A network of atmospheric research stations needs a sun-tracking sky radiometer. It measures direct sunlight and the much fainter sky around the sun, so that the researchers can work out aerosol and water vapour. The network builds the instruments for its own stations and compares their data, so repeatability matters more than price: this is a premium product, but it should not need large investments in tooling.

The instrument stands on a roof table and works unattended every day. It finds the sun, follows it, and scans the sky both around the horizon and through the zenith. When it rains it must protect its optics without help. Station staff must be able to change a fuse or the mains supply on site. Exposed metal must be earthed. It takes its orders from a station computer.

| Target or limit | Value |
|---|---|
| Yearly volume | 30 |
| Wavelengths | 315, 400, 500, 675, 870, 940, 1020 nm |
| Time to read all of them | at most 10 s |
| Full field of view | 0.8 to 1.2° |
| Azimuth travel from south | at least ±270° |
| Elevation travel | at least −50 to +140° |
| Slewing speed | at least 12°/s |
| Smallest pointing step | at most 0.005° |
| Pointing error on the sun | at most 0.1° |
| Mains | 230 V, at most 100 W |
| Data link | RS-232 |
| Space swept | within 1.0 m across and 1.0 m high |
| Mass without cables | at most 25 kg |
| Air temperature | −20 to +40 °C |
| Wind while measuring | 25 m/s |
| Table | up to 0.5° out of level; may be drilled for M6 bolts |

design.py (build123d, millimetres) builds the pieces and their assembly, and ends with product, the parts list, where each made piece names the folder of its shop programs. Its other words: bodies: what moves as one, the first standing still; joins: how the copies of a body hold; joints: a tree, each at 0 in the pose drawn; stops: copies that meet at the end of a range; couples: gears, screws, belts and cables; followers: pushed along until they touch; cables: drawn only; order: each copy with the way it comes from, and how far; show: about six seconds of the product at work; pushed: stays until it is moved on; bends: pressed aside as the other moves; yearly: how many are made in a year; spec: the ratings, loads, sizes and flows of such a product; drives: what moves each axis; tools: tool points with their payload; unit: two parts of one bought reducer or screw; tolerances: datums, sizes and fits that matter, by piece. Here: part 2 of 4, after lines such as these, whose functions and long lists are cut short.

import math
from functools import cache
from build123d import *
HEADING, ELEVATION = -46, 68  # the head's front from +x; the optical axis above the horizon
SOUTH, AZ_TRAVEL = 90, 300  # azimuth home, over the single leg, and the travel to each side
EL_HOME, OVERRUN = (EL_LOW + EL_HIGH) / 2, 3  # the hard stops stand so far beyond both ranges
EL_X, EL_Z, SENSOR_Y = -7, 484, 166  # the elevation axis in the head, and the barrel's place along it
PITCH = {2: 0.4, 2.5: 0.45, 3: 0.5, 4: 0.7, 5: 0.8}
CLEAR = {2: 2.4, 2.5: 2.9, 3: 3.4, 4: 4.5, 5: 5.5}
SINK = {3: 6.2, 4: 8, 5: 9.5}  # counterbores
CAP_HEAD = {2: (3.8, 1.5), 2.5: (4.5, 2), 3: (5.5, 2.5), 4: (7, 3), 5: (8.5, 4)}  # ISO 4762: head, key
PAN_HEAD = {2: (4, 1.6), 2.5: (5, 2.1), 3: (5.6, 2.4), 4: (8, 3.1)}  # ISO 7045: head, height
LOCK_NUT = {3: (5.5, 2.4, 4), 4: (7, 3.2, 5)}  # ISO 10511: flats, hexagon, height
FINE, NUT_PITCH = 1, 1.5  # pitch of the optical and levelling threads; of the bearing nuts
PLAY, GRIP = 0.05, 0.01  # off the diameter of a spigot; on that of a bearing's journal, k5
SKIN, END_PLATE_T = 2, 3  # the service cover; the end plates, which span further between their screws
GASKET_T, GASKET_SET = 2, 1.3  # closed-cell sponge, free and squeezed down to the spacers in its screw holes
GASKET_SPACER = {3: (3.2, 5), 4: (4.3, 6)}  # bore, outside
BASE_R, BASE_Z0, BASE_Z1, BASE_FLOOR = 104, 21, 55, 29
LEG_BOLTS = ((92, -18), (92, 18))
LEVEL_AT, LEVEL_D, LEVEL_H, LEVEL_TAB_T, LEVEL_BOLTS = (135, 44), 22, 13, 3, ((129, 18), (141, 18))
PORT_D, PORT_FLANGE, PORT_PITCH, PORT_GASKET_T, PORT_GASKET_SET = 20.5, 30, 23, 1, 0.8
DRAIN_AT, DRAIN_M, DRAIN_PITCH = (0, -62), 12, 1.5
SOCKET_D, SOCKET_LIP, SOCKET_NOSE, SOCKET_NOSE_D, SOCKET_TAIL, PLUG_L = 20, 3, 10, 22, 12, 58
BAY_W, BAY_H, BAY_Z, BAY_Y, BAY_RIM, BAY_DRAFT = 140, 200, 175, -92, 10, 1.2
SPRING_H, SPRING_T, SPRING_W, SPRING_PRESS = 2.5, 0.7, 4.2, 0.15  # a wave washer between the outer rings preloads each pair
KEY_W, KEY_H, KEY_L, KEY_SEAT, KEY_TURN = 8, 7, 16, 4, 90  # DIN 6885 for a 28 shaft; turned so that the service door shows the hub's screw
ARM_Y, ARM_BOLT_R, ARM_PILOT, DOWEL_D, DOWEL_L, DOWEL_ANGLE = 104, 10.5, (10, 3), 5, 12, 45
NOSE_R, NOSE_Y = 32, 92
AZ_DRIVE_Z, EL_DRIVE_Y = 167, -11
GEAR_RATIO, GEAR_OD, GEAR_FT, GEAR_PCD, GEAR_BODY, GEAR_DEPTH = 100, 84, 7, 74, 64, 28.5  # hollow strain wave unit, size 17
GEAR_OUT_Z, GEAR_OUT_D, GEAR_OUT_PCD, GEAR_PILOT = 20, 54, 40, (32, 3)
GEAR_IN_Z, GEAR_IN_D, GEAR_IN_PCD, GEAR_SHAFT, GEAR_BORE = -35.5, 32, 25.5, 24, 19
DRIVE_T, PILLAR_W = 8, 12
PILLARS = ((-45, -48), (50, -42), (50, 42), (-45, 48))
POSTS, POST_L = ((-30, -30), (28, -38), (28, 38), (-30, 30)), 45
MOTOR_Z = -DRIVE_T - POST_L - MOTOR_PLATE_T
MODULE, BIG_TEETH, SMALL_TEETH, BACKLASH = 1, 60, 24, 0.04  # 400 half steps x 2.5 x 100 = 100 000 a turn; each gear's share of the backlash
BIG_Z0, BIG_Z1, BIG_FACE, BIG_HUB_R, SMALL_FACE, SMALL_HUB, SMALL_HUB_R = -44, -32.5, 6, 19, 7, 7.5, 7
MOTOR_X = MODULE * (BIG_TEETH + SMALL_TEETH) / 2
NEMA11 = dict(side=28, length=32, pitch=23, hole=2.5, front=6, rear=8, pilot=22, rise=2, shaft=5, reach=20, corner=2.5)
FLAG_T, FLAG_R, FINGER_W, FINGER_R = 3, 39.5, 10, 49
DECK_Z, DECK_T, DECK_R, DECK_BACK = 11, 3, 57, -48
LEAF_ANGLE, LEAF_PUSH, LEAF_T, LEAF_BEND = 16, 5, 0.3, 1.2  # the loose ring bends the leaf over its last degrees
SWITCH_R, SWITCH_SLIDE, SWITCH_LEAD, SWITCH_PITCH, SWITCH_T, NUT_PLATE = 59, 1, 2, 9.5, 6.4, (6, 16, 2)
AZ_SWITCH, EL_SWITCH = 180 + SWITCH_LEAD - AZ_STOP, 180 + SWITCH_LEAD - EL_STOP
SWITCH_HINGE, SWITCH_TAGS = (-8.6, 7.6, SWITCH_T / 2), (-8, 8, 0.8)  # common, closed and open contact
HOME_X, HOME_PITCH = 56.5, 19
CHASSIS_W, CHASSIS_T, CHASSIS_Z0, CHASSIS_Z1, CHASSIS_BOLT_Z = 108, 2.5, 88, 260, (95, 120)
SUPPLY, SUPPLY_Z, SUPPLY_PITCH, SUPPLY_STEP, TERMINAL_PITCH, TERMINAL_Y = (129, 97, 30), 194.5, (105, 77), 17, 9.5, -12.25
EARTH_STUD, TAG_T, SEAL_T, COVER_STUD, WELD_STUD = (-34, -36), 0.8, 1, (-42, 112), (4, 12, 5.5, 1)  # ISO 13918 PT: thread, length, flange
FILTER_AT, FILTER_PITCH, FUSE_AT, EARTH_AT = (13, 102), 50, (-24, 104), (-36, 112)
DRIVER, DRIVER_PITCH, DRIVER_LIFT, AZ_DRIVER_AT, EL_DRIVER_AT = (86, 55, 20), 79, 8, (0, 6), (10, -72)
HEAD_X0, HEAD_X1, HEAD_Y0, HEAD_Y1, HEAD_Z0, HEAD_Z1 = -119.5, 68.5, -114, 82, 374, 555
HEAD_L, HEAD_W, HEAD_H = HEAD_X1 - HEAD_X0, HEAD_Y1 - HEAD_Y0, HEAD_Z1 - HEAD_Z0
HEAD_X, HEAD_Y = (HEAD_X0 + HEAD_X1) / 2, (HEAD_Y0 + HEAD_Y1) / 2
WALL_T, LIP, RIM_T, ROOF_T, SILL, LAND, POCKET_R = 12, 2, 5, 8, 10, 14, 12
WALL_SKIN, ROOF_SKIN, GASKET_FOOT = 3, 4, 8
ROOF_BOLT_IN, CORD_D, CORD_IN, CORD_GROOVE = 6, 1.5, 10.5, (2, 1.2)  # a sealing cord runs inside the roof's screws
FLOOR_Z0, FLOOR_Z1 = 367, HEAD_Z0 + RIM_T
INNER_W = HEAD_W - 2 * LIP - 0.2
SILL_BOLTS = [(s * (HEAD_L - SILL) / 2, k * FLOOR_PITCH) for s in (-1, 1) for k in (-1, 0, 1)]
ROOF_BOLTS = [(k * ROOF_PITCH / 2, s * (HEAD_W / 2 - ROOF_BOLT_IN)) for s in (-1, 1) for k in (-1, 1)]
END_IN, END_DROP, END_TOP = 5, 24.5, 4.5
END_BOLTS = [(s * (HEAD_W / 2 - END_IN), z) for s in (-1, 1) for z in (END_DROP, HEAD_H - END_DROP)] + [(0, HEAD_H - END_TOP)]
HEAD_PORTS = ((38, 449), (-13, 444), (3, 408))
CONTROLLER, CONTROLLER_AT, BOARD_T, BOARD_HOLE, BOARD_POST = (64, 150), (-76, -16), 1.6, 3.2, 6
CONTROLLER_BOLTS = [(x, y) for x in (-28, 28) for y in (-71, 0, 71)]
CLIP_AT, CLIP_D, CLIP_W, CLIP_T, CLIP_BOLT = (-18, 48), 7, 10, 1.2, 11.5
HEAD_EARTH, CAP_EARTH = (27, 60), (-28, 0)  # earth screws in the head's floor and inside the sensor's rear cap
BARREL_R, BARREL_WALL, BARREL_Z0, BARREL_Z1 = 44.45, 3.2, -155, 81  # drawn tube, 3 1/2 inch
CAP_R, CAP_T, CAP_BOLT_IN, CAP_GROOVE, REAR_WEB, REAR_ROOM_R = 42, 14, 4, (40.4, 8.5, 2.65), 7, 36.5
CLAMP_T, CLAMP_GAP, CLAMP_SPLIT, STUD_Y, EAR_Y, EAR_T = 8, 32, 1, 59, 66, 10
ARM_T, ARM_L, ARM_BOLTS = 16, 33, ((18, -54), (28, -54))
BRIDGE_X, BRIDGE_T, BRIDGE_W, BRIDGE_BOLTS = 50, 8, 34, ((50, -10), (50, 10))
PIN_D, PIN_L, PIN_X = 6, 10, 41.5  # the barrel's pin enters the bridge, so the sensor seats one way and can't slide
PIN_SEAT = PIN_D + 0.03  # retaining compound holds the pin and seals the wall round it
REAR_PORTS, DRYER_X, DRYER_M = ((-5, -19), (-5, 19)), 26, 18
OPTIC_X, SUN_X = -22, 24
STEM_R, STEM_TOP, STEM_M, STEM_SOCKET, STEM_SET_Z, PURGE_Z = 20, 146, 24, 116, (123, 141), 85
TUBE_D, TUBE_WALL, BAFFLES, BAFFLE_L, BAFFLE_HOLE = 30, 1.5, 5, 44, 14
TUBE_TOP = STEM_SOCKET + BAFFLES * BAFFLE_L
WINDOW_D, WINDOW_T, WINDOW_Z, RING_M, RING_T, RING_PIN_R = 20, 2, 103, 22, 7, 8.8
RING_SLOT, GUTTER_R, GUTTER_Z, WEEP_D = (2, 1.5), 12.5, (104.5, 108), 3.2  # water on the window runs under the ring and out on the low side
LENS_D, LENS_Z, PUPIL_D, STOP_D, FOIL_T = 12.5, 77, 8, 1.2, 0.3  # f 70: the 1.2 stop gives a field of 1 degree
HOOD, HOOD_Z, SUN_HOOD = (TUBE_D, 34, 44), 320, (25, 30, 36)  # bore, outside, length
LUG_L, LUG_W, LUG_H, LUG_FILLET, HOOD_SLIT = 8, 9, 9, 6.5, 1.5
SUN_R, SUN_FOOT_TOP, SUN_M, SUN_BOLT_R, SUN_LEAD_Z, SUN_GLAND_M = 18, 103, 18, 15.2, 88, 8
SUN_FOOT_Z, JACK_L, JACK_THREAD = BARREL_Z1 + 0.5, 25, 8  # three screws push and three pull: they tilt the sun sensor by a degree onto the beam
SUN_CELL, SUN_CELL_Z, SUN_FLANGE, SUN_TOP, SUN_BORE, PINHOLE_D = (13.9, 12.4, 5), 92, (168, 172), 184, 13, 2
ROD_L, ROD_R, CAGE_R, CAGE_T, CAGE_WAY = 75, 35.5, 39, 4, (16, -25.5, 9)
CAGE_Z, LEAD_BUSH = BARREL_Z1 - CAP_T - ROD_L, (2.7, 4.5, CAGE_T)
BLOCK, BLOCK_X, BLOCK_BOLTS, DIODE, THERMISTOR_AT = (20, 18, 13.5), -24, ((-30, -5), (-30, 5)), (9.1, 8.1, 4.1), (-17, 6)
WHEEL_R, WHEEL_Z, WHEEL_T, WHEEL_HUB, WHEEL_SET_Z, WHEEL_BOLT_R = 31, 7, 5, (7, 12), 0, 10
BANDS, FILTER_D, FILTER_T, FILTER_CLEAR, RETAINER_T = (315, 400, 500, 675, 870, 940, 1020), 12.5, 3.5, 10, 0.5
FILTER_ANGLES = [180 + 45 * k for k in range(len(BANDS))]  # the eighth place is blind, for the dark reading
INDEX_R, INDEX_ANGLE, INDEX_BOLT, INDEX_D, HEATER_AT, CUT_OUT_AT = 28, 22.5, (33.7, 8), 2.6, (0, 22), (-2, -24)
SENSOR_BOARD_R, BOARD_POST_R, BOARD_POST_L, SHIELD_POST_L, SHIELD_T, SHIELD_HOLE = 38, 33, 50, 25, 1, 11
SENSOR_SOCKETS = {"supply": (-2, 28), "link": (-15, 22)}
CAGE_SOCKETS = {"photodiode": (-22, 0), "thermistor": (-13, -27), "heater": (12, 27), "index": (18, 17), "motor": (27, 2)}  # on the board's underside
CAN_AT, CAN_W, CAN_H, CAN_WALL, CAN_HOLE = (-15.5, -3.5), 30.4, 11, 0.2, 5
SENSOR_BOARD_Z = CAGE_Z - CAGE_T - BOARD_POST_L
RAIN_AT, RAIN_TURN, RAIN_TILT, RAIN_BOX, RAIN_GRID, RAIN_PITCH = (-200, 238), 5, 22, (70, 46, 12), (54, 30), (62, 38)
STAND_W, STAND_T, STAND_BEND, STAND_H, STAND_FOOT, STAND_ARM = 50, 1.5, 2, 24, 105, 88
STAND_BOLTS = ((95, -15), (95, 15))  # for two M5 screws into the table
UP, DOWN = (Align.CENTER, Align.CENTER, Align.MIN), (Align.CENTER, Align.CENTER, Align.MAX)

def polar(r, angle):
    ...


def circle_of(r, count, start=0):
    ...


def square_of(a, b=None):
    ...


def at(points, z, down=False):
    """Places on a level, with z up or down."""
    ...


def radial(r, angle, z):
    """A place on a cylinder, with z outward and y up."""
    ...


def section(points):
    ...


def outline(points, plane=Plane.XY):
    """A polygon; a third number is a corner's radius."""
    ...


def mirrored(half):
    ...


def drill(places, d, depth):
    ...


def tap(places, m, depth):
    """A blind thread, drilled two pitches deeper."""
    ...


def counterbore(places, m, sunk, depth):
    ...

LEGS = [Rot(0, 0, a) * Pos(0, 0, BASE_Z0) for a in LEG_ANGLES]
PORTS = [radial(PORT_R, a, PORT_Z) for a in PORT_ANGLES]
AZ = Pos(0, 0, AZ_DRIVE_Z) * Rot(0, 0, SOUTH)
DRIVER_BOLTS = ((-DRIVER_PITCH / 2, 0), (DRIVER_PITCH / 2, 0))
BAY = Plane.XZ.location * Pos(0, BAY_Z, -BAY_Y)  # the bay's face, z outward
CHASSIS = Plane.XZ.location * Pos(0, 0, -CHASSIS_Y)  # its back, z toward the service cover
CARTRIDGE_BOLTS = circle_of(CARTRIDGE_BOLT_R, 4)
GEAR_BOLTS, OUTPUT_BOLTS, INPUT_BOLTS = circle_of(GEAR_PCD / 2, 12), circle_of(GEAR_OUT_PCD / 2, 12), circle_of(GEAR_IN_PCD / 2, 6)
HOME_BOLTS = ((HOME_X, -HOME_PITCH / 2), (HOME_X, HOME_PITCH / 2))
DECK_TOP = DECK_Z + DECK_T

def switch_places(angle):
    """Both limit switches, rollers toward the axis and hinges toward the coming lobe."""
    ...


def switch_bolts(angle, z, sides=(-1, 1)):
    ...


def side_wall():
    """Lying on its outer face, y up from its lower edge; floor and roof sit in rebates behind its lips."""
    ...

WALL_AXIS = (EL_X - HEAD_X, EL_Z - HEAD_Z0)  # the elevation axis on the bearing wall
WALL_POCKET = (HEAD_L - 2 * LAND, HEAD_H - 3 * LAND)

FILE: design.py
def make_bearing_wall():
    with BuildPart() as wall:
        add(side_wall())
        centre = Pos(*WALL_AXIS, WALL_T) * Rot(0, 0, -90)
        drill([centre], 2 * NOSE_R, WALL_T)
        chamfer(wall.edges().filter_by(GeomType.CIRCLE).filter_by(lambda e: e.radius > 20).sort_by(Axis.Z)[-1], 0.8)
        tap([centre * p for p in at(CARTRIDGE_BOLTS, 0)], 4, 8.2)
        tap([centre * p for p in at(PILLARS, 0)], 5, 8.2)
    return wall.part


def make_plain_wall():
    with BuildPart() as wall:
        add(side_wall())
        with BuildSketch(Pos(0, HEAD_H / 2, WALL_SKIN)):  # room for the motor
            RectangleRounded(*WALL_POCKET, POCKET_R)
        extrude(amount=WALL_T, mode=Mode.SUBTRACT)
    return wall.part


ROOF_POCKET = (HEAD_L - 2 * LAND, INNER_W - 2 * LAND)
CORDS = [(0, s * (HEAD_W / 2 - CORD_IN)) for s in (-1, 1)]


def make_head_roof():
    with BuildPart() as roof:
        Box(HEAD_L, INNER_W, ROOF_T, align=UP)
        with BuildSketch():
            RectangleRounded(*ROOF_POCKET, POCKET_R)
        extrude(amount=ROOF_T - ROOF_SKIN, mode=Mode.SUBTRACT)
        with Locations(*CORDS):
            Box(HEAD_L, *CORD_GROOVE, align=UP, mode=Mode.SUBTRACT)
        drill(at(ROOF_BOLTS, ROOF_T), CLEAR[4], ROOF_T)
        tap([radial(HEAD_L / 2, a, ROOF_T - END_TOP) for a in (0, 180)], 3, 8)
    return roof.part


SILL_L = HEAD_W - 2 * WALL_T - 0.4


def make_sill():  # stiffens the floor's rim under an end plate's gasket, and keeps drips out
    with BuildPart() as sill:
        Box(SILL, SILL_L, SILL, align=UP)
        drill(at([(0, y) for _, y in SILL_BOLTS[:3]], SILL), 4, SILL)
    return sill.part


def make_front_plate():
    with BuildPart() as plate:
        with BuildSketch():
            RectangleRounded(HEAD_W, HEAD_H, 1, align=(Align.CENTER, Align.MIN))
        extrude(amount=END_PLATE_T)
        drill(at(END_BOLTS, END_PLATE_T), CLEAR[3], END_PLATE_T)
    return plate.part


REAR_HOLES = [(HEAD_Y - y, z - HEAD_Z0) for y, z in HEAD_PORTS]


def make_rear_plate():
    with BuildPart() as plate:
        add(make_front_plate())
        drill(at(REAR_HOLES, END_PLATE_T), PORT_D, END_PLATE_T)
    return plate.part


def make_head_gasket():
    with BuildPart() as gasket:
        with BuildSketch():
            RectangleRounded(HEAD_W, HEAD_H, 1, align=(Align.CENTER, Align.MIN))
            with Locations((0, GASKET_FOOT)):
                RectangleRounded(HEAD_W - 2 * WALL_T, HEAD_H - GASKET_FOOT - ROOF_T - 1, 3, align=(Align.CENTER, Align.MIN), mode=Mode.SUBTRACT)
        extrude(amount=GASKET_T)
        drill(at(END_BOLTS, GASKET_T), GASKET_SPACER[3][1], GASKET_T)
    return gasket.part


def make_controller_board():
    with BuildPart() as board:
        Box(*CONTROLLER, BOARD_T, align=UP)
        drill(at(CONTROLLER_BOLTS, BOARD_T), BOARD_HOLE, BOARD_T)
    return board.part


# ================================================================ cradle
ARM_FACE = ARM_Y - SENSOR_Y
STUD_HOLES = [Pos(CLAMP_SPLIT, s * STUD_Y, CLAMP_T / 2) * Rot(0, -90, 0) for s in (-1, 1)]


def make_cradle_arm():
    """Lying on the shaft's end, x to the sensor's underside."""
    with BuildPart() as arm:
        with BuildSketch():
            Circle(CLAMP_GAP / 2)
            Rectangle(ARM_L, CLAMP_GAP, align=(Align.MIN, Align.CENTER))
        extrude(amount=ARM_T)
        drill([Pos(0, 0, ARM_T)], ARM_PILOT[0], ARM_T)
        counterbore(at(circle_of(ARM_BOLT_R, 4), ARM_T), 4, 4.5, ARM_T)
        drill(at([polar(ARM_BOLT_R, DOWEL_ANGLE)], 0, True), DOWEL_D + 0.02, DOWEL_L / 2 + 1)
        tap([Pos(x, s * CLAMP_GAP / 2, y - ARM_FACE) * Rot(-90 * s, 0, 0) for x, y in ARM_BOLTS for s in (-1, 1)], 4, 9.5)
    return arm.part


def make_saddle():
    back = BRIDGE_X + BRIDGE_T / 2 + 1
    with BuildPart() as saddle:
        extrude(outline([(CLAMP_SPLIT, -EAR_Y), (ARM_L, -EAR_Y, 5), (ARM_L, -42, 7), (back, -20), (back, 20), (24, 50), (CLAMP_SPLIT + EAR_T + 3, 50, 4.5),
                         (CLAMP_SPLIT + EAR_T + 3, EAR_Y, 2), (CLAMP_SPLIT, EAR_Y)]), CLAMP_T)
        drill([Pos(0, 0, CLAMP_T)], 2 * BARREL_R, CLAMP_T)
        drill(at(ARM_BOLTS + BRIDGE_BOLTS, CLAMP_T), CLEAR[4], CLAMP_T)
        tap(STUD_HOLES, 4, 9.2)
    return saddle.part


def make_clamp_cap():
    ear = -CLAMP_SPLIT - EAR_T
    with BuildPart() as cap:
        extrude(outline(mirrored([(-53, 19), (-24, 48), (ear, 48, 3.2), (ear, EAR_Y, 2), (-CLAMP_SPLIT, EAR_Y)])), CLAMP_T)
        drill([Pos(0, 0, CLAMP_T)], 2 * BARREL_R, CLAMP_T)
        drill([Pos(-CLAMP_SPLIT, s * STUD_Y, CLAMP_T / 2) * Rot(0, 90, 0) for s in (-1, 1)], CLEAR[4], EAR_T)
    return cap.part


def make_bridge():
    with BuildPart() as bridge:
        Box(BRIDGE_T, BRIDGE_W, CLAMP_GAP)
        holes = [(0, y) for _, y in BRIDGE_BOLTS]
        tap(at(holes, CLAMP_GAP / 2) + at(holes, -CLAMP_GAP / 2, True), 4, 9.5)
        drill([radial(BRIDGE_T / 2, 180, 0)], PIN_D + 0.2, PIN_X + PIN_L + 0.5 - BRIDGE_X + BRIDGE_T / 2)
    return bridge.part


# ================================================================ sensor
BARREL_BORE = BARREL_R - BARREL_WALL
BARREL_SECTION = [(CAP_R, BARREL_Z0, 0.5), (BARREL_R, BARREL_Z0), (BARREL_R, BARREL_Z1), (CAP_R, BARREL_Z1, 0.5), (CAP_R, BARREL_Z1 - CAP_T),
                  (BARREL_BORE, BARREL_Z1 - CAP_T),
                  (BARREL_BORE, BARREL_Z0 + CAP_T), (CAP_R, BARREL_Z0 + CAP_T)]
CAP_ANGLES = (45, 135, 225, 315)
CAP_RIM = [(CAP_R - PLAY, -CAP_T, 0.4), (CAP_R - PLAY, -sum(CAP_GROOVE[1:])), (CAP_GROOVE[0], -sum(CAP_GROOVE[1:])), (CAP_GROOVE[0], -CAP_GROOVE[1]),
           (CAP_R - PLAY, -CAP_GROOVE[1]), (CAP_R - PLAY, 0, 0.3)]  # z = 0 on a cap's outer face
FRONT_CAP_SECTION = [(0, -CAP_T), *CAP_RIM, (0, 0)]
REAR_CAP_SECTION = [(0, -REAR_WEB), (REAR_ROOM_R, -REAR_WEB), (REAR_ROOM_R, -CAP_T), *CAP_RIM, (0, 0)]
RODS, BOARD_POSTS = circle_of(ROD_R, 3), circle_of(BOARD_POST_R, 3, 90)
SUN_BOLTS, SUN_JACKS = circle_of(SUN_BOLT_R, 3, 60), circle_of(SUN_BOLT_R, 3, 30)


def make_barrel():
    with BuildPart() as barrel:
        revolve(section(BARREL_SECTION), Axis.Z)
        drill([radial(BARREL_R, a, z) for a in CAP_ANGLES for z in (BARREL_Z0 + CAP_BOLT_IN, BARREL_Z1 - CAP_BOLT_IN)], CLEAR[2.5], BARREL_WALL)
        drill([radial(BARREL_R, 0, 0)], PIN_SEAT, 2 * BARREL_WALL)
    return barrel.part


def make_front_cap():
    with BuildPart() as cap:
        revolve(section(FRONT_CAP_SECTION), Axis.Z)
        drill([Pos(OPTIC_X, 0)], STEM_M, CAP_T)
        drill([Pos(OPTIC_X, 0)], STEM_M + 4, 1.2)  # for the collimator's O-ring
        tap([Pos(SUN_X, 0) * p for p in at(SUN_BOLTS, 0)], 2.5, 9)
        tap(at(RODS, -CAP_T, True), 3, 7)
        tap([radial(CAP_R - PLAY, a, -CAP_BOLT_IN) for a in CAP_ANGLES], 2.5, 6.5)
    return cap.part


def make_rear_cap():
    with BuildPart() as cap:
        revolve(section(REAR_CAP_SECTION), Axis.Z)
        drill(at(REAR_PORTS, 0), PORT_D, REAR_WEB)
        drill([Pos(DRYER_X, 0)], DRYER_M, REAR_WEB)
        tap(at([CAP_EARTH], -REAR_WEB, True), 4, 4.4)  # blind, so the cap stays tight
        tap([radial(CAP_R - PLAY, a, -CAP_BOLT_IN) for a in CAP_ANGLES], 2.5, 6.5)
    return cap.part


STEM_Z0, STEM_SEAT, WINDOW_GLAND_R = BARREL_Z1 - 12, WINDOW_Z - 1.2, 9.2  # the window stops on a ledge, with its O-ring squeezed by a fifth
STEM_SECTION = [(LENS_D / 2 + 0.05, STEM_Z0, 0.3), (STEM_M / 2, STEM_Z0, 0.7), (STEM_M / 2, BARREL_Z1 - 2), (STEM_M / 2 - 0.8, BARREL_Z1 - 2),
                (STEM_M / 2 - 0.8, BARREL_Z1),
                (STEM_R, BARREL_Z1, 0.4), (STEM_R, STEM_TOP, 0.8), (TUBE_D / 2 + 0.1, STEM_TOP, 0.5), (TUBE_D / 2 + 0.1, STEM_SOCKET),
                (RING_M / 2, STEM_SOCKET),
                (RING_M / 2, GUTTER_Z[1]), (GUTTER_R, GUTTER_Z[1]), (GUTTER_R, GUTTER_Z[0]), (WINDOW_D / 2 + 0.2, GUTTER_Z[0]),
                (WINDOW_D / 2 + 0.2, WINDOW_Z), (WINDOW_GLAND_R, WINDOW_Z), (WINDOW_GLAND_R, STEM_SEAT),
                (BAFFLE_HOLE / 2, STEM_SEAT), (BAFFLE_HOLE / 2, LENS_Z + 3), (PUPIL_D / 2, LENS_Z + 3), (PUPIL_D / 2, LENS_Z), (LENS_D / 2 + 0.05, LENS_Z)]
STEM_SETS = [radial(STEM_R, 180, z) for z in STEM_SET_Z]  # in line: they lay the tube against the far side of its socket
PURGE = radial(STEM_R, 180, PURGE_Z)  # for dry gas, between window and lens; its screw goes in with sealant


def make_collimator_foot():  # screwed home in its own cap and marked before its side holes are drilled, so the weep ends on the underside
    with BuildPart() as foot:
        revolve(section(STEM_SECTION), Axis.Z)
        drill(STEM_SETS, 3, STEM_R - TUBE_D / 2 + 1)
        drill([radial(STEM_R, 0, sum(GUTTER_Z) / 2)], WEEP_D, STEM_R - GUTTER_R + 1)
        drill([PURGE], 2.5, 7)
        drill([PURGE], 2.5 - PITCH[2.5], STEM_R)
    return foot.part


RING_SECTION = [(BAFFLE_HOLE / 2, 0), (RING_M / 2, 0, 0.7), (RING_M / 2, RING_T, 0.7), (BAFFLE_HOLE / 2, RING_T)]


def make_window_ring():
    with BuildPart() as ring:
        revolve(section(RING_SECTION), Axis.Z)
        drill(at(circle_of(RING_PIN_R, 2), RING_T), 1.5, 2)  # for a pin spanner
        with PolarLocations(0, 2, 0, 180):
            Box(2 * RING_M, *RING_SLOT, align=UP, mode=Mode.SUBTRACT)
    return ring.part


def make_collimator_tube():
    with BuildPart() as tube:
        Cylinder(TUBE_D / 2, TUBE_TOP - STEM_SOCKET, align=UP)
        Hole(TUBE_D / 2 - TUBE_WALL)
    return tube.part


BAFFLE_R = TUBE_D / 2 - TUBE_WALL - 0.15
BAFFLE_SECTION = [(12, 0), (BAFFLE_R, 0, 0.3), (BAFFLE_R, BAFFLE_L), (BAFFLE_HOLE / 2, BAFFLE_L), (BAFFLE_HOLE / 2, BAFFLE_L - 1, 0.7), (12, BAFFLE_L - 1)]


def make_baffle():  # a knife-edged stop with its own spacer
    with BuildPart() as baffle:
        revolve(section(BAFFLE_SECTION), Axis.Z)
    return baffle.part


def hood_slant(size):
    """Top, middle and foot of the arc that opens a hood toward the underside."""
    _, d, length = size
    return (-0.2 * d, length), (0.25 * d, 0.72 * length), (d / 2, LUG_H + 5)


def hood_plan(size):
    with BuildSketch() as plan:
        Circle(size[1] / 2)
        Rectangle(size[1] / 2 + LUG_L, LUG_W, align=(Align.MIN, Align.CENTER))
        fillet(plan.vertices().filter_by(lambda v: 0 < v.X < size[1] / 2), LUG_FILLET)
    return plan.sketch


def hood(size):
    bore, d, length = size
    top, middle, foot = hood_slant(size)
    with BuildPart() as part:
        with BuildSketch():
            add(hood_plan(size))
            Circle(bore / 2, mode=Mode.SUBTRACT)
            Rectangle(d, HOOD_SLIT, align=(Align.MIN, Align.CENTER), mode=Mode.SUBTRACT)
        extrude(amount=length)
        with BuildSketch(Plane.XZ):
            with BuildLine():
                ThreePointArc(top, middle, foot)
                Polyline(foot, (d / 2, LUG_H), (d, LUG_H), (d, length), top)
            make_face()
        extrude(amount=d, both=True, mode=Mode.SUBTRACT)
        drill([hood_bolt(size)], CLEAR[3], LUG_W / 2)
        drill([hood_bolt(size) * Pos(0, 0, 2)], SINK[3], 2)
        drill([hood_bolt(size)], 3, LUG_W + 2)
    return part.part


def hood_bolt(size):
    return Pos(size[1] / 2 + LUG_L - 3.5, -LUG_W / 2, LUG_H / 2) * Rot(90, 0, 0)


def make_collimator_hood():
    return hood(HOOD)


def make_sun_hood():
    return hood(SUN_HOOD)


SUN_THREAD_Z = SUN_FOOT_TOP - 7
SUN_FOOT_SECTION = [(0, SUN_FOOT_Z), (SUN_R, SUN_FOOT_Z, 0.3), (SUN_R, SUN_FOOT_TOP, 0.3), (SUN_M / 2 + 2, SUN_FOOT_TOP), (SUN_M / 2 + 2, SUN_FOOT_TOP - 1.2),
                    (SUN_M / 2, SUN_FOOT_TOP - 1.2), (SUN_M / 2, SUN_THREAD_Z),
                    (SUN_M / 2 + 0.2, SUN_THREAD_Z),
                    (SUN_M / 2 + 0.2, SUN_THREAD_Z - 2), (SUN_CELL[0] / 2 + 0.1, SUN_THREAD_Z - 2), (SUN_CELL[0] / 2 + 0.1, SUN_CELL_Z), (5.5, SUN_CELL_Z),
                    (5.5, SUN_FOOT_Z + 2), (0, SUN_FOOT_Z + 2)]
SUN_GLAND = radial(SUN_R - 1.5, 0, SUN_LEAD_Z)


def make_sun_foot():
    with BuildPart() as foot:
        revolve(section(SUN_FOOT_SECTION), Axis.Z)
        drill(at(SUN_BOLTS, SUN_FOOT_TOP), CLEAR[2.5], SUN_FOOT_TOP - SUN_FOOT_Z)
        drill(at(SUN_JACKS, SUN_FOOT_TOP), CLEAR[2.5], SUN_FOOT_TOP - SUN_FOOT_Z - JACK_THREAD)
        drill(at(SUN_JACKS, SUN_FOOT_Z, True), 2.5, JACK_THREAD)
        drill([SUN_GLAND * Pos(0, 0, 2)], 12, 2)  # spot face for the gland
        drill([SUN_GLAND], SUN_GLAND_M, 7)
        drill([SUN_GLAND], SUN_GLAND_M - FINE, SUN_R - 3)
    return foot.part


PINHOLE_Z = SUN_TOP - WINDOW_T - FOIL_T
SUN_TUBE_SECTION = [(SUN_BORE / 2, SUN_THREAD_Z), (SUN_M / 2, SUN_THREAD_Z, 0.7), (SUN_M / 2, SUN_FOOT_TOP - 2), (SUN_M / 2 - 0.8, SUN_FOOT_TOP - 2),
                    (SUN_M / 2 - 0.8, SUN_FOOT_TOP),
                    (SUN_HOOD[0] / 2, SUN_FOOT_TOP, 0.3), (SUN_HOOD[0] / 2, SUN_FLANGE[0]), (SUN_R, SUN_FLANGE[0], 0.5), (SUN_R, SUN_FLANGE[1], 0.5),
                    (SUN_HOOD[0] / 2, SUN_FLANGE[1]),
                    (SUN_HOOD[0] / 2, SUN_TOP, 0.4), (WINDOW_D / 2 + 0.1, SUN_TOP), (WINDOW_D / 2 + 0.1, PINHOLE_Z), (SUN_BORE / 2, PINHOLE_Z)]


def make_sun_tube():
    with BuildPart() as tube:
        revolve(section(SUN_TUBE_SECTION), Axis.Z)
    return tube.part


def foil(d, hole):
    with BuildPart() as disc:
        Cylinder(d / 2, FOIL_T, align=UP)
        Hole(hole / 2)
    return disc.part


def make_pinhole():  # throws the sun's spot on the four-element cell
    return foil(WINDOW_D, PINHOLE_D)


def make_field_stop():
    return foil(FILTER_CLEAR, STOP_D)


WHEEL_MOTOR_BOLTS, LEAD_WAYS = square_of(NEMA11["pitch"]), ((OPTIC_X, 0), THERMISTOR_AT)


def make_cage_plate():
    with BuildPart() as plate:
        Cylinder(CAGE_R, CAGE_T, align=DOWN)
        drill([Pos()], NEMA11["pilot"] + 0.2, CAGE_T)
        drill(at(LEAD_WAYS, 0), LEAD_BUSH[1] + 0.1, CAGE_T)
        drill([Pos(*CAGE_WAY[:2])], CAGE_WAY[2], CAGE_T)
        drill(at(WHEEL_MOTOR_BOLTS, 0), CLEAR[2.5], CAGE_T)
        drill(at(BLOCK_BOLTS, 0), CLEAR[2.5] + 0.3, CAGE_T)  # the block slides until its stop is on the lens's axis
        drill(at(RODS, 0), CLEAR[3], CAGE_T)
        drill([*at(BOARD_POSTS, 0), Rot(0, 0, INDEX_ANGLE) * Pos(*INDEX_BOLT)], 3, CAGE_T)
    return plate.part


def make_detector_block():
    with BuildPart() as block:
        with Locations((BLOCK_X, 0)):
            Box(*BLOCK, align=UP)
        drill(at([(OPTIC_X, 0)], 0, True), DIODE[1] + 0.1, BLOCK[2] - 3)
        drill(at([(OPTIC_X, 0)], 0, True), DIODE[0] + 0.2, BLOCK[2] - 3 - DIODE[2] + 1)  # room for the can's flange
        drill([Pos(OPTIC_X, 0, BLOCK[2])], 3.5, BLOCK[2])
        drill([Pos(OPTIC_X, 0, BLOCK[2])], FILTER_CLEAR + 0.1, FOIL_T)  # centres the stop
        drill(at([THERMISTOR_AT], 0, True), 2.2, 8)
        tap(at(BLOCK_BOLTS, 0, True), 2.5, 7)
    return block.part


WHEEL_SECTION = [(NEMA11["shaft"] / 2 + 0.01, -WHEEL_HUB[1]), (WHEEL_HUB[0], -WHEEL_HUB[1], 0.5), (WHEEL_HUB[0], 0), (WHEEL_R, 0, 0.3), (WHEEL_R, WHEEL_T, 0.3),
                 (NEMA11["shaft"] / 2 + 0.01, WHEEL_T)]
FILTERS, WHEEL_BOLTS = [polar(-OPTIC_X, a) for a in FILTER_ANGLES], circle_of(WHEEL_BOLT_R, 4, 45)
WHEEL_SET = radial(WHEEL_HUB[0], 270, WHEEL_SET_Z - WHEEL_Z)


def make_filter_wheel():
    with BuildPart() as wheel:
        revolve(section(WHEEL_SECTION), Axis.Z)
        drill(at(FILTERS, WHEEL_T), FILTER_D + 0.2, FILTER_T)
        drill(at(FILTERS, WHEEL_T), FILTER_CLEAR + 0.5, WHEEL_T)
        drill(at([polar(INDEX_R, INDEX_ANGLE)], WHEEL_T), INDEX_D, WHEEL_T)  # the index beam passes here
        drill(at(WHEEL_BOLTS, WHEEL_T), 2, WHEEL_T)
        drill([WHEEL_SET], 3, WHEEL_HUB[0] - 1)
    return wheel.part


def make_filter_retainer():
    with BuildPart() as disc:
        Cylinder(WHEEL_R, RETAINER_T, align=UP)
        drill(at([*FILTERS, (0, 0)], RETAINER_T), FILTER_CLEAR + 0.5, RETAINER_T)
        drill(at(WHEEL_BOLTS, RETAINER_T), CLEAR[2], RETAINER_T)
        drill(at([polar(INDEX_R, INDEX_ANGLE)], RETAINER_T), INDEX_D, RETAINER_T)
    return disc.part


def make_sensor_board():
    with BuildPart() as board:
        Cylinder(SENSOR_BOARD_R, BOARD_T, align=UP)
        drill(at([(x, -y) for x, y in BOARD_POSTS], BOARD_T), BOARD_HOLE, BOARD_T)
    return board.part


SHIELD_WAYS = [(x, -y) for x, y in SENSOR_SOCKETS.values()]


def make_shield():  # the posts join it and the cage to the board's ground
    with BuildPart() as shield:
        Cylinder(CAGE_R, SHIELD_T, align=DOWN)
        drill(at(SHIELD_WAYS, 0), SHIELD_HOLE, SHIELD_T)
        drill(at(BOARD_POSTS, 0), CLEAR[3], SHIELD_T)
    return shield.part


# ================================================================ rain sensor's stand
STAND_SLOPE = Pos(0, 0, STAND_H) * Rot(0, -RAIN_TILT, 0)  # the top of the arm, from its bend
STAND_TOP, RAIN_BOLTS = STAND_SLOPE * Pos(STAND_ARM - RAIN_BOX[0] / 2, 0), square_of(*RAIN_PITCH)
STAND_EARTH = Pos(0, 15) * radial(0, 180, STAND_H / 2)  # on the back of the upright, z outward


def make_rain_stand():
    knee, outer = STAND_T * math.tan(math.radians(90 - RAIN_TILT) / 2), STAND_BEND + STAND_T
    tip = [(p.X, p.Z) for p in ((STAND_SLOPE * Pos(STAND_ARM, 0, z)).position for z in (-STAND_T, 0))]
    with BuildPart() as stand:
        extrude(outline([(STAND_FOOT, 0), (STAND_FOOT, STAND_T), (STAND_T, STAND_T, STAND_BEND), (STAND_T, STAND_H - knee, STAND_BEND), *tip,
                         (0, STAND_H, outer), (0, 0, outer)], Plane.XZ), STAND_W / 2, both=True)
        drill(at(STAND_BOLTS, STAND_T), CLEAR[5], STAND_T)
        drill([STAND_EARTH], CLEAR[4], STAND_T)
        drill([STAND_TOP * p for p in at(RAIN_BOLTS, 0)], 2.5, STAND_T)
    return stand.part


# ================================================================ bought parts
def shank(m, length):
    return [(0, -length), (m / 2, -length, 0.12 * m), (m / 2, 0)]

@cache
def make_screw(standard, m, length):
    with BuildPart() as screw:
        if standard == "ISO4762":
            d, key = CAP_HEAD[m]
            revolve(section([*shank(m, length), (d / 2, 0), (d / 2, m, 0.1 * m), (0, m)]), Axis.Z)
            with BuildSketch(Plane.XY.offset(m)):
                RegularPolygon(key / 2, 6, major_radius=False)
            extrude(amount=-0.55 * m, mode=Mode.SUBTRACT)
        elif standard == "ISO7045":
            d, high = PAN_HEAD[m]
            revolve(outline([(0, -length), (0.38 * m, -length), (m / 2, 0.12 * m - length), (m / 2, 0), (d / 2, 0), (d / 2, high, 0.55 * high), (0, high)],
                            Plane.XZ), Axis.Z)
            with BuildSketch(Plane.XY.offset(high)):
                Rectangle(0.5 * d, 0.12 * d)
                Rectangle(0.12 * d, 0.5 * d)
            extrude(amount=-0.55 * high, mode=Mode.SUBTRACT)
        else:  # set screw or stud
            revolve(section([*shank(m, length), (0, 0)]), Axis.Z)
            if standard == "ISO4026":
                with BuildSketch():
                    RegularPolygon(m / 4, 6, major_radius=False)
                extrude(amount=-0.5 * m, mode=Mode.SUBTRACT)
    return screw.part


@cache
def make_nut(m, flats, high):
    with BuildPart() as nut:
        with BuildSketch():
            RegularPolygon(flats / 2, 6, major_radius=False)
            Circle(m / 2, mode=Mode.SUBTRACT)
        extrude(amount=high)
    return nut.part


@cache
def make_lock_nut(m):
    flats, steel, high = LOCK_NUT[m]
    with BuildPart() as nut:
        add(make_nut(m, flats, steel))
        Cylinder(flats / 2 - 0.3, high, align=UP)
        Hole(m / 2)
    return nut.part


def make_wing_nut():
    with BuildPart() as nut:
        Cone(4, 3.2, 5.2, align=UP)
        for s in (-1, 1):
            extrude(outline([(2.5 * s, 1.8), (3.7 * s, 1.8), (10.3 * s, 6.6, 2), (9.6 * s, 10.4, 2), (6.8 * s, 10.4), (2.5 * s, 5.2)], Plane.XZ), 0.8,
                    both=True)
        Hole(2)
    return nut.part


def make_grommet(hole, plate):
    r, wall, lip = hole / 2, 1.5, 1.2
    with BuildPart() as grommet:
        revolve(section([(r - wall, lip), (r + wall, lip, 0.5), (r + wall, 0), (r, 0), (r, -plate), (r + wall, -plate), (r + wall, -plate - lip, 0.5),
                         (r - wall, -plate - lip)]), Axis.Z)
    return grommet.part


@cache
def make_standoff(m, length):
    with BuildPart() as post:
        with BuildSketch():
            RegularPolygon(CAP_HEAD[m][0] / 2, 6, major_radius=False)
        extrude(amount=length)
        Cylinder(m / 2, 6, align=DOWN)
        drill([Pos(0, 0, length)], m, min(length - 1, 2.5 * m))
    return post.part


@cache
def make_ring(bore, outside, high):
    with BuildPart() as ring:
        Cylinder(outside / 2, high, align=UP)
        if bore:
            Hole(bore / 2)
    return ring.part


def make_bearing_ring(size, outer):
    bore, outside, wide = size
    land, split = bore / 2 + (outside - bore) / 6, bore / 2 + (outside - bore) / 3
    with BuildPart() as ring:
        if outer:  # with its seals
            revolve(section([(split, 0), (outside / 2, 0, 0.6), (outside / 2, wide, 0.6), (split, wide), (split, wide - 0.4), (land + 0.05, wide - 0.4),
                             (land + 0.05, 0.4), (split, 0.4)]), Axis.Z)
        else:
            revolve(section([(bore / 2, 0, 0.6), (land, 0), (land, wide), (bore / 2, wide, 0.6)]), Axis.Z)
    return ring.part


def make_lip_seal(size):
    r, out, wide = size[0] / 2, size[1] / 2, size[2]
    with BuildPart() as seal:
        revolve(section([(r, 0), (out, 0, 0.6), (out, -wide, 0.6), (out - 2.5, -wide), (out - 2.5, -2.2), (r + 2.4, -2.2), (r + 2.6, 0.4 - wide),
                         (r + 1.8, 0.4 - wide), (r, 2.2 - wide), (r + 1.5, -2.2), (r, -0.5)]), Axis.Z)
    return seal.part


def make_wave_washer(bearing, waves):
    rim, wave = bearing[1] / 2 - 0.2, (SPRING_H - SPRING_T) / 2 + SPRING_PRESS
    with BuildPart() as washer:
        edges = [Edge.make_spline([(*polar(r, a), wave * (1 + math.cos(math.radians(waves * a))) - SPRING_PRESS) for a in range(0, 360, 5)], periodic=True)
                 for r in (rim - SPRING_W, rim)]
        extrude(Face.make_surface_from_curves(*edges), amount=SPRING_T, dir=(0, 0, 1))
    return washer.part


def make_circlip(size):
    bore, groove, thick = size
    with BuildPart() as clip:
        with BuildSketch():
            Circle(groove / 2)
            Circle(bore / 2 - 3.2, mode=Mode.SUBTRACT)
            Rectangle(groove, 12, align=(Align.MIN, Align.CENTER), mode=Mode.SUBTRACT)
            with Locations(*[(math.sqrt((bore / 2 - 1.2) ** 2 - 81), y) for y in (-9, 9)]):
                Circle(1, mode=Mode.SUBTRACT)
        extrude(amount=thick)
    return clip.part


def make_bearing_nut(size):
    m, d, high = size
    with BuildPart() as nut:
        revolve(section([(m / 2, 0), (m / 2 + 4, 0), (d / 2, -2.5), (d / 2, -high), (m / 2, -high)]), Axis.Z)
        with PolarLocations(d / 2, 4):
            Box(5, 6, high, align=DOWN, mode=Mode.SUBTRACT)
    return nut.part


@cache
def make_o_ring(bore, cord):
    with BuildPart() as ring:
        Torus((bore + cord) / 2, cord / 2)
    return ring.part


def make_key():
    with BuildPart() as key:
        with BuildSketch():
            SlotOverall(2 * KEY_L, KEY_W, rotation=90)
            Rectangle(KEY_W, KEY_L, align=(Align.CENTER, Align.MAX), mode=Mode.SUBTRACT)
        extrude(amount=KEY_H)
    return key.part


def make_reducer_housing():
    with BuildPart() as case:
        revolve(section([(GEAR_SHAFT / 2 + 0.45, -GEAR_DEPTH), (GEAR_BODY / 2, -GEAR_DEPTH, 0.8), (GEAR_BODY / 2, 0), (GEAR_OD / 2, 0), (GEAR_OD / 2, GEAR_FT),
                         (GEAR_BODY / 2, GEAR_FT),
                         (GEAR_BODY / 2, GEAR_OUT_Z - 1, 0.8), (GEAR_OUT_D / 2 + 0.45, GEAR_OUT_Z - 1), (GEAR_OUT_D / 2 + 0.45, 2),
                         (GEAR_SHAFT / 2 + 0.45, 2)]), Axis.Z)
        drill(at(GEAR_BOLTS, GEAR_FT), 3.5, GEAR_FT)
    return case.part


def make_reducer_output():
    with BuildPart() as disc:
        revolve(section([(GEAR_SHAFT / 2 + 0.45, 2.3), (GEAR_OUT_D / 2, 2.3, 0.5), (GEAR_OUT_D / 2, GEAR_OUT_Z, 0.5), (GEAR_SHAFT / 2 + 0.45, GEAR_OUT_Z)]),
                Axis.Z)
        drill([Pos(0, 0, GEAR_OUT_Z)], *GEAR_PILOT)
        drill(at(OUTPUT_BOLTS, GEAR_OUT_Z), 3, 6)
    return disc.part


def make_reducer_input():
    with BuildPart() as shaft:
        revolve(section([(GEAR_BORE / 2, GEAR_IN_Z), (GEAR_IN_D / 2, GEAR_IN_Z), (GEAR_IN_D / 2, -GEAR_DEPTH - 0.4), (GEAR_SHAFT / 2, -GEAR_DEPTH - 0.4),
                         (GEAR_SHAFT / 2, GEAR_OUT_Z + 1, 0.5), (GEAR_BORE / 2, GEAR_OUT_Z + 1, 0.5)]), Axis.Z)
        drill(at(INPUT_BOLTS, GEAR_IN_Z, True), 3, 4.5)
    return shaft.part


def motor_block(size, top, tall):
    with BuildPart() as block:
        with Locations((0, 0, top)):
            Box(size["side"], size["side"], tall, align=DOWN)
        chamfer(block.edges().filter_by(Axis.Z), size["corner"])
        if size["hole"] > 3 and top < 0:  # room for the screw heads
            with Locations((0, 0, top)):
                with PolarLocations(size["pitch"] / math.sqrt(2) + 10, 4, 45):
                    Box(29.6, 9.6, tall, align=DOWN, mode=Mode.SUBTRACT)
    return block.part


def make_motor_caps(size):
    with BuildPart() as caps:
        add(motor_block(size, 0, size["front"]))
        add(motor_block(size, size["rear"] - size["length"], size["rear"]))
        Cylinder(size["pilot"] / 2, size["rise"], align=UP)
        drill([Pos(0, 0, size["rise"])], size["shaft"] + 0.2, size["rise"] + size["front"] - 1)
        drill(at(square_of(size["pitch"]), 0), size["hole"], min(size["hole"], size["front"]))
    return caps.part


def make_motor_stator(size):
    return motor_block(size, -size["front"], size["length"] - size["front"] - size["rear"])


def make_motor_shaft(size):
    r = size["shaft"] / 2
    with BuildPart() as shaft:
        revolve(section([(0, 1.2 - size["front"]), (r, 1.2 - size["front"]), (r, size["reach"], 0.3), (0, size["reach"])]), Axis.Z)
        with Locations((0, 0.5 - r, size["reach"])):  # the flat
            Box(2 * r, r, 15, align=(Align.CENTER, Align.MAX, Align.MAX), mode=Mode.SUBTRACT)
    return shaft.part


def make_limit_switch():
    with BuildPart() as case:
        with Locations((0, 2.2, SWITCH_T / 2)):
            Box(19.8, 10.2, SWITCH_T)
        chamfer(case.edges().filter_by(Axis.Z), 0.4)
        drill(at([(-SWITCH_PITCH / 2, 0), (SWITCH_PITCH / 2, 0)], SWITCH_T), 2.35, SWITCH_T)
        with Locations((-2.5, 5.9, SWITCH_T / 2)):  # the plunger's guide
            Box(2.9, 2.8, 2.1, mode=Mode.SUBTRACT)
        with Locations(SWITCH_HINGE):
            Cylinder(0.65, 3.8, mode=Mode.SUBTRACT)
    return case.part


def make_switch_lever():
    with BuildPart() as lever:
        with Locations(Pos(*SWITCH_HINGE) * Rot(0, 0, 12.5)):
            Cylinder(0.6, 3.6)
            Box(16, 0.3, 3.6, align=(Align.MIN, Align.CENTER, Align.CENTER))
            with Locations((16, 2, 1.65), (16, 2, -1.65)):
                Box(2, 4.3, 0.3)
            with Locations((16, 3.4)):  # roller and pin
                Cylinder(2.4, 3)
                Cylinder(0.6, 4)
        with Locations(Pos(-2.5, 7.575, SWITCH_T / 2) * Rot(90, 0, 0)):  # plunger
            Cylinder(1, 2.55)
    return lever.part


def make_switch_tags():
    with BuildPart() as tags:
        with Locations(*[(x, -6.1, SWITCH_T / 2) for x in SWITCH_TAGS]):
            Box(0.5, 6.4, 3.2)
        drill([Pos(10, -7.1, SWITCH_T / 2) * Rot(0, 90, 0)], 1.6, 20)
    return tags.part


def make_home_sensor():
    with BuildPart() as sensor:
        Box(7, HOME_PITCH + 6.4, 3, align=UP)
        with Locations((-5, 0)):
            Box(14, 6.4, 13.5, align=UP)
        with Locations((-8, 0, GEAR_OUT_Z + FLAG_T / 2 - DECK_TOP)):  # the slot
            Box(8, 6.4, 5, mode=Mode.SUBTRACT)
        drill(at([(0, y) for _, y in HOME_BOLTS], 3), 3.2, 3)
    return sensor.part


TERMINAL_X, TERMINAL_Z, TERMINAL_L = (SUPPLY[0] - SUPPLY_STEP) / 2, SUPPLY[2] - 13, 7 * TERMINAL_PITCH + 1.5


def make_supply():
    length, wide, high = SUPPLY
    with BuildPart() as supply:
        Box(length, wide, 1.5, align=UP)
        with Locations((-SUPPLY_STEP / 2, 0)):
            Box(length - SUPPLY_STEP, wide, high, align=UP)
        with Locations((TERMINAL_X - 1, TERMINAL_Y)):
            Box(SUPPLY_STEP - 2, TERMINAL_L, TERMINAL_Z, align=UP)
            with GridLocations(0, TERMINAL_PITCH, 1, 8):  # barriers
                Box(SUPPLY_STEP - 2, 1.5, TERMINAL_Z + 8, align=UP)
        with Locations((TERMINAL_X, TERMINAL_Y, TERMINAL_Z)):
            with GridLocations(0, TERMINAL_PITCH, 1, 7):  # screws
                Cylinder(3.3, 2.5, align=UP)
        with Locations((-SUPPLY_STEP / 2, 0, high)):
            with GridLocations(8, 8, 12, 10):  # vents
                Cylinder(2.5, 2, mode=Mode.SUBTRACT)
        drill(at(square_of(*SUPPLY_PITCH), 0, True), 3, 2)
    return supply.part


def make_terminal_cover():
    with BuildPart() as cover:
        with Locations((SUPPLY[0] / 2, TERMINAL_Y, SUPPLY[2] - 0.5)):
            Box(SUPPLY_STEP - 0.3, TERMINAL_L, 1.2, align=(Align.MAX, Align.CENTER, Align.MAX))
            Box(1.2, TERMINAL_L, 7, align=(Align.MAX, Align.CENTER, Align.MAX))
    return cover.part


def make_driver():
    length, wide, high = DRIVER
    with BuildPart() as driver:
        Box(length, wide, 2, align=UP)
        with Locations((0, 5)):
            Box(length - 16, wide - 10, high, align=UP)
        with Locations((-19, 5 - wide / 2, 2), (19, 5 - wide / 2, 2)):  # plug-in terminals
            Box(26, 10, 11, align=UP)
        drill(at(DRIVER_BOLTS, 2), 3.5, 2)
    return driver.part


def make_mains_filter():
    with BuildPart() as case:
        Box(FILTER_PITCH + 7, 12, 1, align=UP)
        Box(FILTER_PITCH - 10, 24, 20, align=UP)
        drill(at([(-FILTER_PITCH / 2, 0), (FILTER_PITCH / 2, 0)], 1), 3.4, 1)
    return case.part


def make_fuse_holder():
    with BuildPart() as holder:
        Box(11, 28, 3, align=UP)
        with Locations((0, -9.5), (0, 9.5)):  # clips
            Box(7, 6, 13, align=UP)
        drill([Pos(0, 0, 3)], 3.2, 3)
        drill([Pos(0, 10, 10) * Rot(-90, 0, 0)], 5, 20)
        with Locations((0, 0, 12)):
            Box(4, 20, 4, mode=Mode.SUBTRACT)
    return holder.part


def make_earth_tag():
    with BuildPart() as tag:
        with BuildSketch():
            Circle(4)
            Rectangle(4, 14, align=(Align.CENTER, Align.MAX))
            Circle(2.15, mode=Mode.SUBTRACT)
        extrude(amount=TAG_T)
        with Locations((0, -11, 0)):
            Box(4, 6, 4, align=UP)
    return tag.part


def make_weld_stud():
    m, length, flange, thick = WELD_STUD
    with BuildPart() as stud:
        revolve(section([(0, 0), (flange / 2, 0), (flange / 2, thick), (m / 2, thick), (m / 2, length, 0.4), (0, length)]), Axis.Z)
    return stud.part


def make_drain_plug():
    with BuildPart() as plug:
        with BuildSketch():
            RegularPolygon(17 / 2, 6, major_radius=False)
        extrude(amount=-7)
        Cylinder(DRAIN_M / 2, BASE_FLOOR - BASE_Z0, align=UP)
        Hole(2.5)
    return plug.part


def make_cable_clip():
    r, bend = (CLIP_D + CLIP_T) / 2, 1 + CLIP_T / 2  # to the middle of the band
    loop, leg, end = r + CLIP_T / 2, 1.5 * CLIP_T + 0.2, CLIP_BOLT + CLIP_W / 2
    fall = math.degrees(math.asin((loop - leg - bend) / (r + bend)))
    knee = polar(r + bend, fall)[0]
    with BuildPart() as clip:
        with BuildLine(Plane.XZ) as path:
            Line((end, CLIP_T / 2), (0, CLIP_T / 2))
            CenterArc((0, loop), r, -90, -270 - fall)
            CenterArc((knee, leg + bend), bend, 180 - fall, 90 + fall)
            Line((knee, leg), (end, leg))
        with BuildSketch(Plane.YZ.offset(end)):
            Rectangle(CLIP_W, CLIP_T, align=(Align.CENTER, Align.MIN))
        sweep(path=path.line)
        drill([Pos(CLIP_BOLT, 0, loop)], 4.4, loop)
    return clip.part


def make_port_gasket():
    with BuildPart() as gasket:
        with BuildSketch():
            RectangleRounded(PORT_FLANGE, PORT_FLANGE, 3)
        extrude(amount=PORT_GASKET_T)
        Hole(PORT_D / 2)
        drill(at(square_of(PORT_PITCH), PORT_GASKET_T), 3.2, PORT_GASKET_T)
    return gasket.part


def receptacle(square):
    with BuildPart() as socket:
        with BuildSketch():
            RectangleRounded(PORT_FLANGE, PORT_FLANGE, 3) if square else Circle(PORT_FLANGE / 2 - 1)
        extrude(amount=SOCKET_LIP)
        Cylinder(SOCKET_NOSE_D / 2, SOCKET_LIP + SOCKET_NOSE, align=UP)
        Cylinder(SOCKET_D / 2, SOCKET_TAIL, align=DOWN)
        if square:
            drill(at(square_of(PORT_PITCH), SOCKET_LIP), 3.2, SOCKET_LIP)
    return socket.part


def make_plug():
    with BuildPart() as plug:
        revolve(section([(0, SOCKET_NOSE), (SOCKET_NOSE_D / 2, SOCKET_NOSE), (SOCKET_NOSE_D / 2, 0.5), (13, 0.5), (13, 3), (14, 4), (14, 17, 1), (11.5, 18),
                         (10.5, 38), (13, 40),
                         (13, 50, 1), (8, 52), (6, PLUG_L), (0, PLUG_L)]), Axis.Z)
        with Locations((0, 0, 10)):
            with PolarLocations(14.3, 12):  # grip on the coupling ring
                Cylinder(1.2, 10, mode=Mode.SUBTRACT)
    return plug.part


def make_gland():
    with BuildPart() as gland:
        with BuildSketch():
            RegularPolygon(5, 6, major_radius=False)
        extrude(amount=7)
        revolve(section([(0, -5), (SUN_GLAND_M / 2, -5), (SUN_GLAND_M / 2, 7), (4.8, 7), (4.8, 13, 1.5), (0, 13)]), Axis.Z)
        Hole(2.3)
    return gland.part


def make_desiccator():
    with BuildPart() as dryer:
        revolve(section([(0, -40), (8, -40, 1), (8, -7), (DRYER_M / 2, -7), (DRYER_M / 2, 0), (11.5, 0), (11.5, 13, 1), (0, 13)]), Axis.Z)
        drill([Pos(0, 0, 13)], 12, 1)  # the humidity indicator's window
    return dryer.part


def make_lens():
    with BuildPart() as lens:
        with BuildSketch(Plane.XZ):
            with BuildLine():
                Polyline((0, -2.6), (0, 0), (LENS_D / 2, 0), (LENS_D / 2, -2))
                RadiusArc((LENS_D / 2, -2), (0, -2.6), 32)
            make_face()
        revolve(axis=Axis.Z)
    return lens.part


def make_can(flange, cap, high):
    with BuildPart() as can:
        Cylinder(flange / 2, 0.5, align=UP)
        Cylinder(cap / 2, high, align=UP)
    return can.part


def make_index_sensor():
    slot, corner = WHEEL_Z + (WHEEL_T + RETAINER_T) / 2 - CAGE_Z, (Align.MIN, Align.CENTER, Align.MIN)
    with BuildPart() as sensor:
        with Locations((INDEX_R - 2, 0)):
            Box(11, 6, slot + 8, align=corner)
        with Locations((INDEX_R - 2, 0, slot - 4)):
            Box(6.5, 6, 8, align=corner, mode=Mode.SUBTRACT)
        with Locations(INDEX_BOLT):  # the foot
            Box(6.6, 7, 2, align=UP)
        with Locations((INDEX_BOLT[0], INDEX_BOLT[1] / 2)):
            Box(6.6, INDEX_BOLT[1], 2, align=UP)
        drill(at([INDEX_BOLT], 2), 3.2, 2)
    return sensor.part


def make_screen_can():
    with BuildPart() as can:
        Box(CAN_W, CAN_W, CAN_H, align=DOWN)
        Box(CAN_W - 2 * CAN_WALL, CAN_W - 2 * CAN_WALL, CAN_H - CAN_WALL, align=DOWN, mode=Mode.SUBTRACT)
        drill([Pos(-CAN_AT[0], -CAN_AT[1]) * Pos(*CAGE_SOCKETS["photodiode"])], CAN_HOLE, CAN_H)
    return can.part


def make_pad(length, wide, high):
    with BuildPart() as pad:
        Box(length, wide, high, align=UP)
    return pad.part


def make_level():
    with BuildPart() as level:
        revolve(section([(0, 0), (LEVEL_D / 2, 0), (LEVEL_D / 2, LEVEL_H, 0.8), (7.5, LEVEL_H), (7.5, LEVEL_H - 1), (0, LEVEL_H - 0.3)]), Axis.Z)
    return level.part


def make_rain_sensor():
    length, wide, high = RAIN_BOX
    with BuildPart() as case:
        with BuildSketch():
            RectangleRounded(length, wide, 4)
        extrude(amount=high)
        with Locations((0, 0, high)):  # the window for the grid
            Box(*RAIN_GRID, 1.6, align=DOWN, mode=Mode.SUBTRACT)
        drill(at(RAIN_BOLTS, high), CLEAR[2.5], high)
    return case.part


def make_rain_grid():
    with BuildPart() as grid:
        Box(*RAIN_GRID, 1.6, align=DOWN)
        with GridLocations(0, 4, 1, 7):  # gaps between the electrodes
            Box(RAIN_GRID[0] - 8, 1, 0.4, mode=Mode.SUBTRACT)
    return grid.part


# ================================================================ places
HEAD = Rot(0, 0, HEADING)
EL = HEAD * Plane((EL_X, EL_DRIVE_Y, EL_Z), (0, 0, -1), (0, 1, 0)).location
SENSOR = HEAD * Pos(EL_X, SENSOR_Y, EL_Z) * Rot(0, 90 - ELEVATION, 0)
DRIVES = (AZ, EL)
OUTPUTS = (AZ * Rot(0, 0, HEADING - SOUTH), EL * Rot(0, 0, EL_HOME - ELEVATION))
KEYS = [out * Rot(0, 0, KEY_TURN) for out in OUTPUTS]
MOTORS = [drive * Pos(MOTOR_X, 0, MOTOR_Z) for drive in DRIVES]
ROTORS = [motor * Rot(0, 0, 180 / SMALL_TEETH) for motor in MOTORS]
PINIONS = [rotor * Pos(0, 0, BIG_Z0 + (BIG_FACE - SMALL_FACE) / 2 - SMALL_HUB - MOTOR_Z) for rotor in ROTORS]
DRIVERS = (Pos(*AZ_DRIVER_AT, BASE_FLOOR + DRIVER_LIFT), HEAD * Pos(*EL_DRIVER_AT, FLOOR_Z1) * Rot(0, 0, 180))
SUPPLY_PLACE = CHASSIS * Pos(0, SUPPLY_Z, CHASSIS_T) * Rot(0, 0, -90)
SWITCH_ANGLES = ((AZ, AZ_SWITCH), (EL, EL_SWITCH))
SWITCHES = [drive * p for drive, angle in SWITCH_ANGLES for p in switch_places(angle)]
NUT_PLATES = [drive * p for drive, angle in SWITCH_ANGLES for p in switch_bolts(angle, DECK_Z - NUT_PLATE[2], [0])]
LEAF = AZ * Rot(0, 0, LEAF_ANGLE) * Pos(0, 0, DECK_TOP)
SPINDLE = EL * Pos(0, 0, -EL_DRIVE_Y)
ARM = OUTPUTS[1] * Rot(0, 0, -EL_HOME) * Pos(0, 0, ARM_Y - EL_DRIVE_Y)
MIDDLE = HEAD * Pos(HEAD_X, HEAD_Y)
FRONT, REAR = (MIDDLE * radial(HEAD_L / 2, a, HEAD_Z0) for a in (0, 180))
WALLS = [MIDDLE * radial(HEAD_W / 2, a, HEAD_Z0) * Rot(0, 180, 0) for a in (90, 270)]
CONTROLLER_PLACE = HEAD * Pos(*CONTROLLER_AT, FLOOR_Z1 + BOARD_POST)
FRONT_CAP, REAR_CAP = SENSOR * Pos(0, 0, BARREL_Z1), SENSOR * Pos(0, 0, BARREL_Z0) * Rot(180, 0, 0)
OPTIC, SUN, WHEEL = SENSOR * Pos(OPTIC_X, 0), SENSOR * Pos(SUN_X, 0), SENSOR * Pos(0, 0, WHEEL_Z)
WHEEL_MOTOR, SENSOR_BOARD = SENSOR * Pos(0, 0, CAGE_Z - CAGE_T), SENSOR * Pos(0, 0, SENSOR_BOARD_Z) * Rot(180, 0, 0)
INDEX = SENSOR * Rot(0, 0, INDEX_ANGLE) * Pos(0, 0, CAGE_Z)
HOODS = (OPTIC * Pos(0, 0, HOOD_Z), SUN * Pos(0, 0, SUN_FLANGE[1]))
CLAMPS = [SENSOR * Pos(0, 0, z) for z in (CLAMP_GAP / 2, -CLAMP_GAP / 2 - CLAMP_T)]
STUDS = [clamp * Pos(-CLAMP_SPLIT - EAR_T, s * STUD_Y, CLAMP_T / 2) * Rot(0, -90, 0) for clamp in CLAMPS for s in (-1, 1)]
GASKET = Pos(0, 0, (GASKET_SET - GASKET_T) / 2)  # drawn free, midway between the faces that squeeze it
COVER_T, END_T = GASKET_SET + SKIN, GASKET_SET + END_PLATE_T
SOCKETS = [REAR * p for p in at(REAR_HOLES, END_T)] + [REAR_CAP * p for p in at(REAR_PORTS, 0)]
SOCKET_NUTS = [p * Pos(0, 0, -t) * Rot(180, 0, 0) for p, t in zip(SOCKETS, [END_PLATE_T] * len(REAR_HOLES) + [REAR_WEB] * len(REAR_PORTS))]
RECEPTACLES = [port * Pos(0, 0, PORT_GASKET_SET) for port in PORTS]
PLUGS = [p * Pos(0, 0, SOCKET_LIP) for p in RECEPTACLES + SOCKETS]
COVER_EARTH = BAY * Pos(COVER_STUD[0], COVER_STUD[1] - BAY_Z, GASKET_SET) * Rot(0, 180, 0)
STUD_NUTS = (Pos(*EARTH_STUD, BASE_FLOOR), COVER_EARTH * Pos(0, 0, WELD_STUD[3]))
TAGS = (CHASSIS * Pos(*EARTH_AT, CHASSIS_T), *[nut * Pos(0, 0, LOCK_NUT[4][1]) for nut in STUD_NUTS])
RAIN = Pos(*RAIN_AT) * Rot(0, 0, RAIN_TURN)
BONDS = (TAGS[1] * Pos(0, 0, TAG_T) * Rot(0, 0, 90), HEAD * Pos(*HEAD_EARTH, FLOOR_Z1) * Rot(0, 0, -90),  # tags on the base's stud, in the head,
         SENSOR * Pos(*CAP_EARTH, BARREL_Z0 + REAR_WEB) * Rot(0, 0, 90), RAIN * STAND_EARTH * Rot(0, 0, 90))  # in the sensor and on the rain stand
CAP, PAN, SET = "ISO4762", "ISO7045", "ISO4026"


def on(frames, places):
    return [frame * place for frame in ([frames] if isinstance(frames, Location) else frames) for place in places]


# Screws on the drives and on all that turns go in with medium thread locker. Those of drivers and controller take an angled key under the drives.
SCREWS = {  # standard, thread, length, places
    "Leg screw": (CAP, 5, 20, on(LEGS, at(LEG_BOLTS, 5.5, True))),
    "Level screw": (PAN, 3, 8, on(LEGS[0], at(LEVEL_BOLTS, -LEVEL_TAB_T, True))),
    "Receptacle screw": (PAN, 3, 10, on(RECEPTACLES, at(square_of(PORT_PITCH), SOCKET_LIP))),
    "Base driver screw": (CAP, 3, 14, on(DRIVERS[0], at(DRIVER_BOLTS, 2))),
    "Driver screw": (CAP, 3, 6, on(DRIVERS[1], at(DRIVER_BOLTS, 2))),
    "Pillar screw": (CAP, 5, 20, on(AZ, at(PILLARS, BASE_Z0 - SEAL_T - AZ_DRIVE_Z, True))),
    "Earth stud": (CAP, 4, 20, at([EARTH_STUD], BASE_Z0 - SEAL_T, True)),
    "Drive screw": (CAP, 5, 20, on(AZ, at(PILLARS, 0)) + on(EL, at(PILLARS, -DRIVE_T, True))),
    "Reducer screw": (CAP, 3, 14, on(DRIVES, at(GEAR_BOLTS, GEAR_FT))),
    "Gear screw": (CAP, 3, 12, on(DRIVES, at(INPUT_BOLTS, BIG_Z0, True))),
    "Motor plate screw": (CAP, 4, 12, on(DRIVES, at(POSTS, MOTOR_Z, True))),
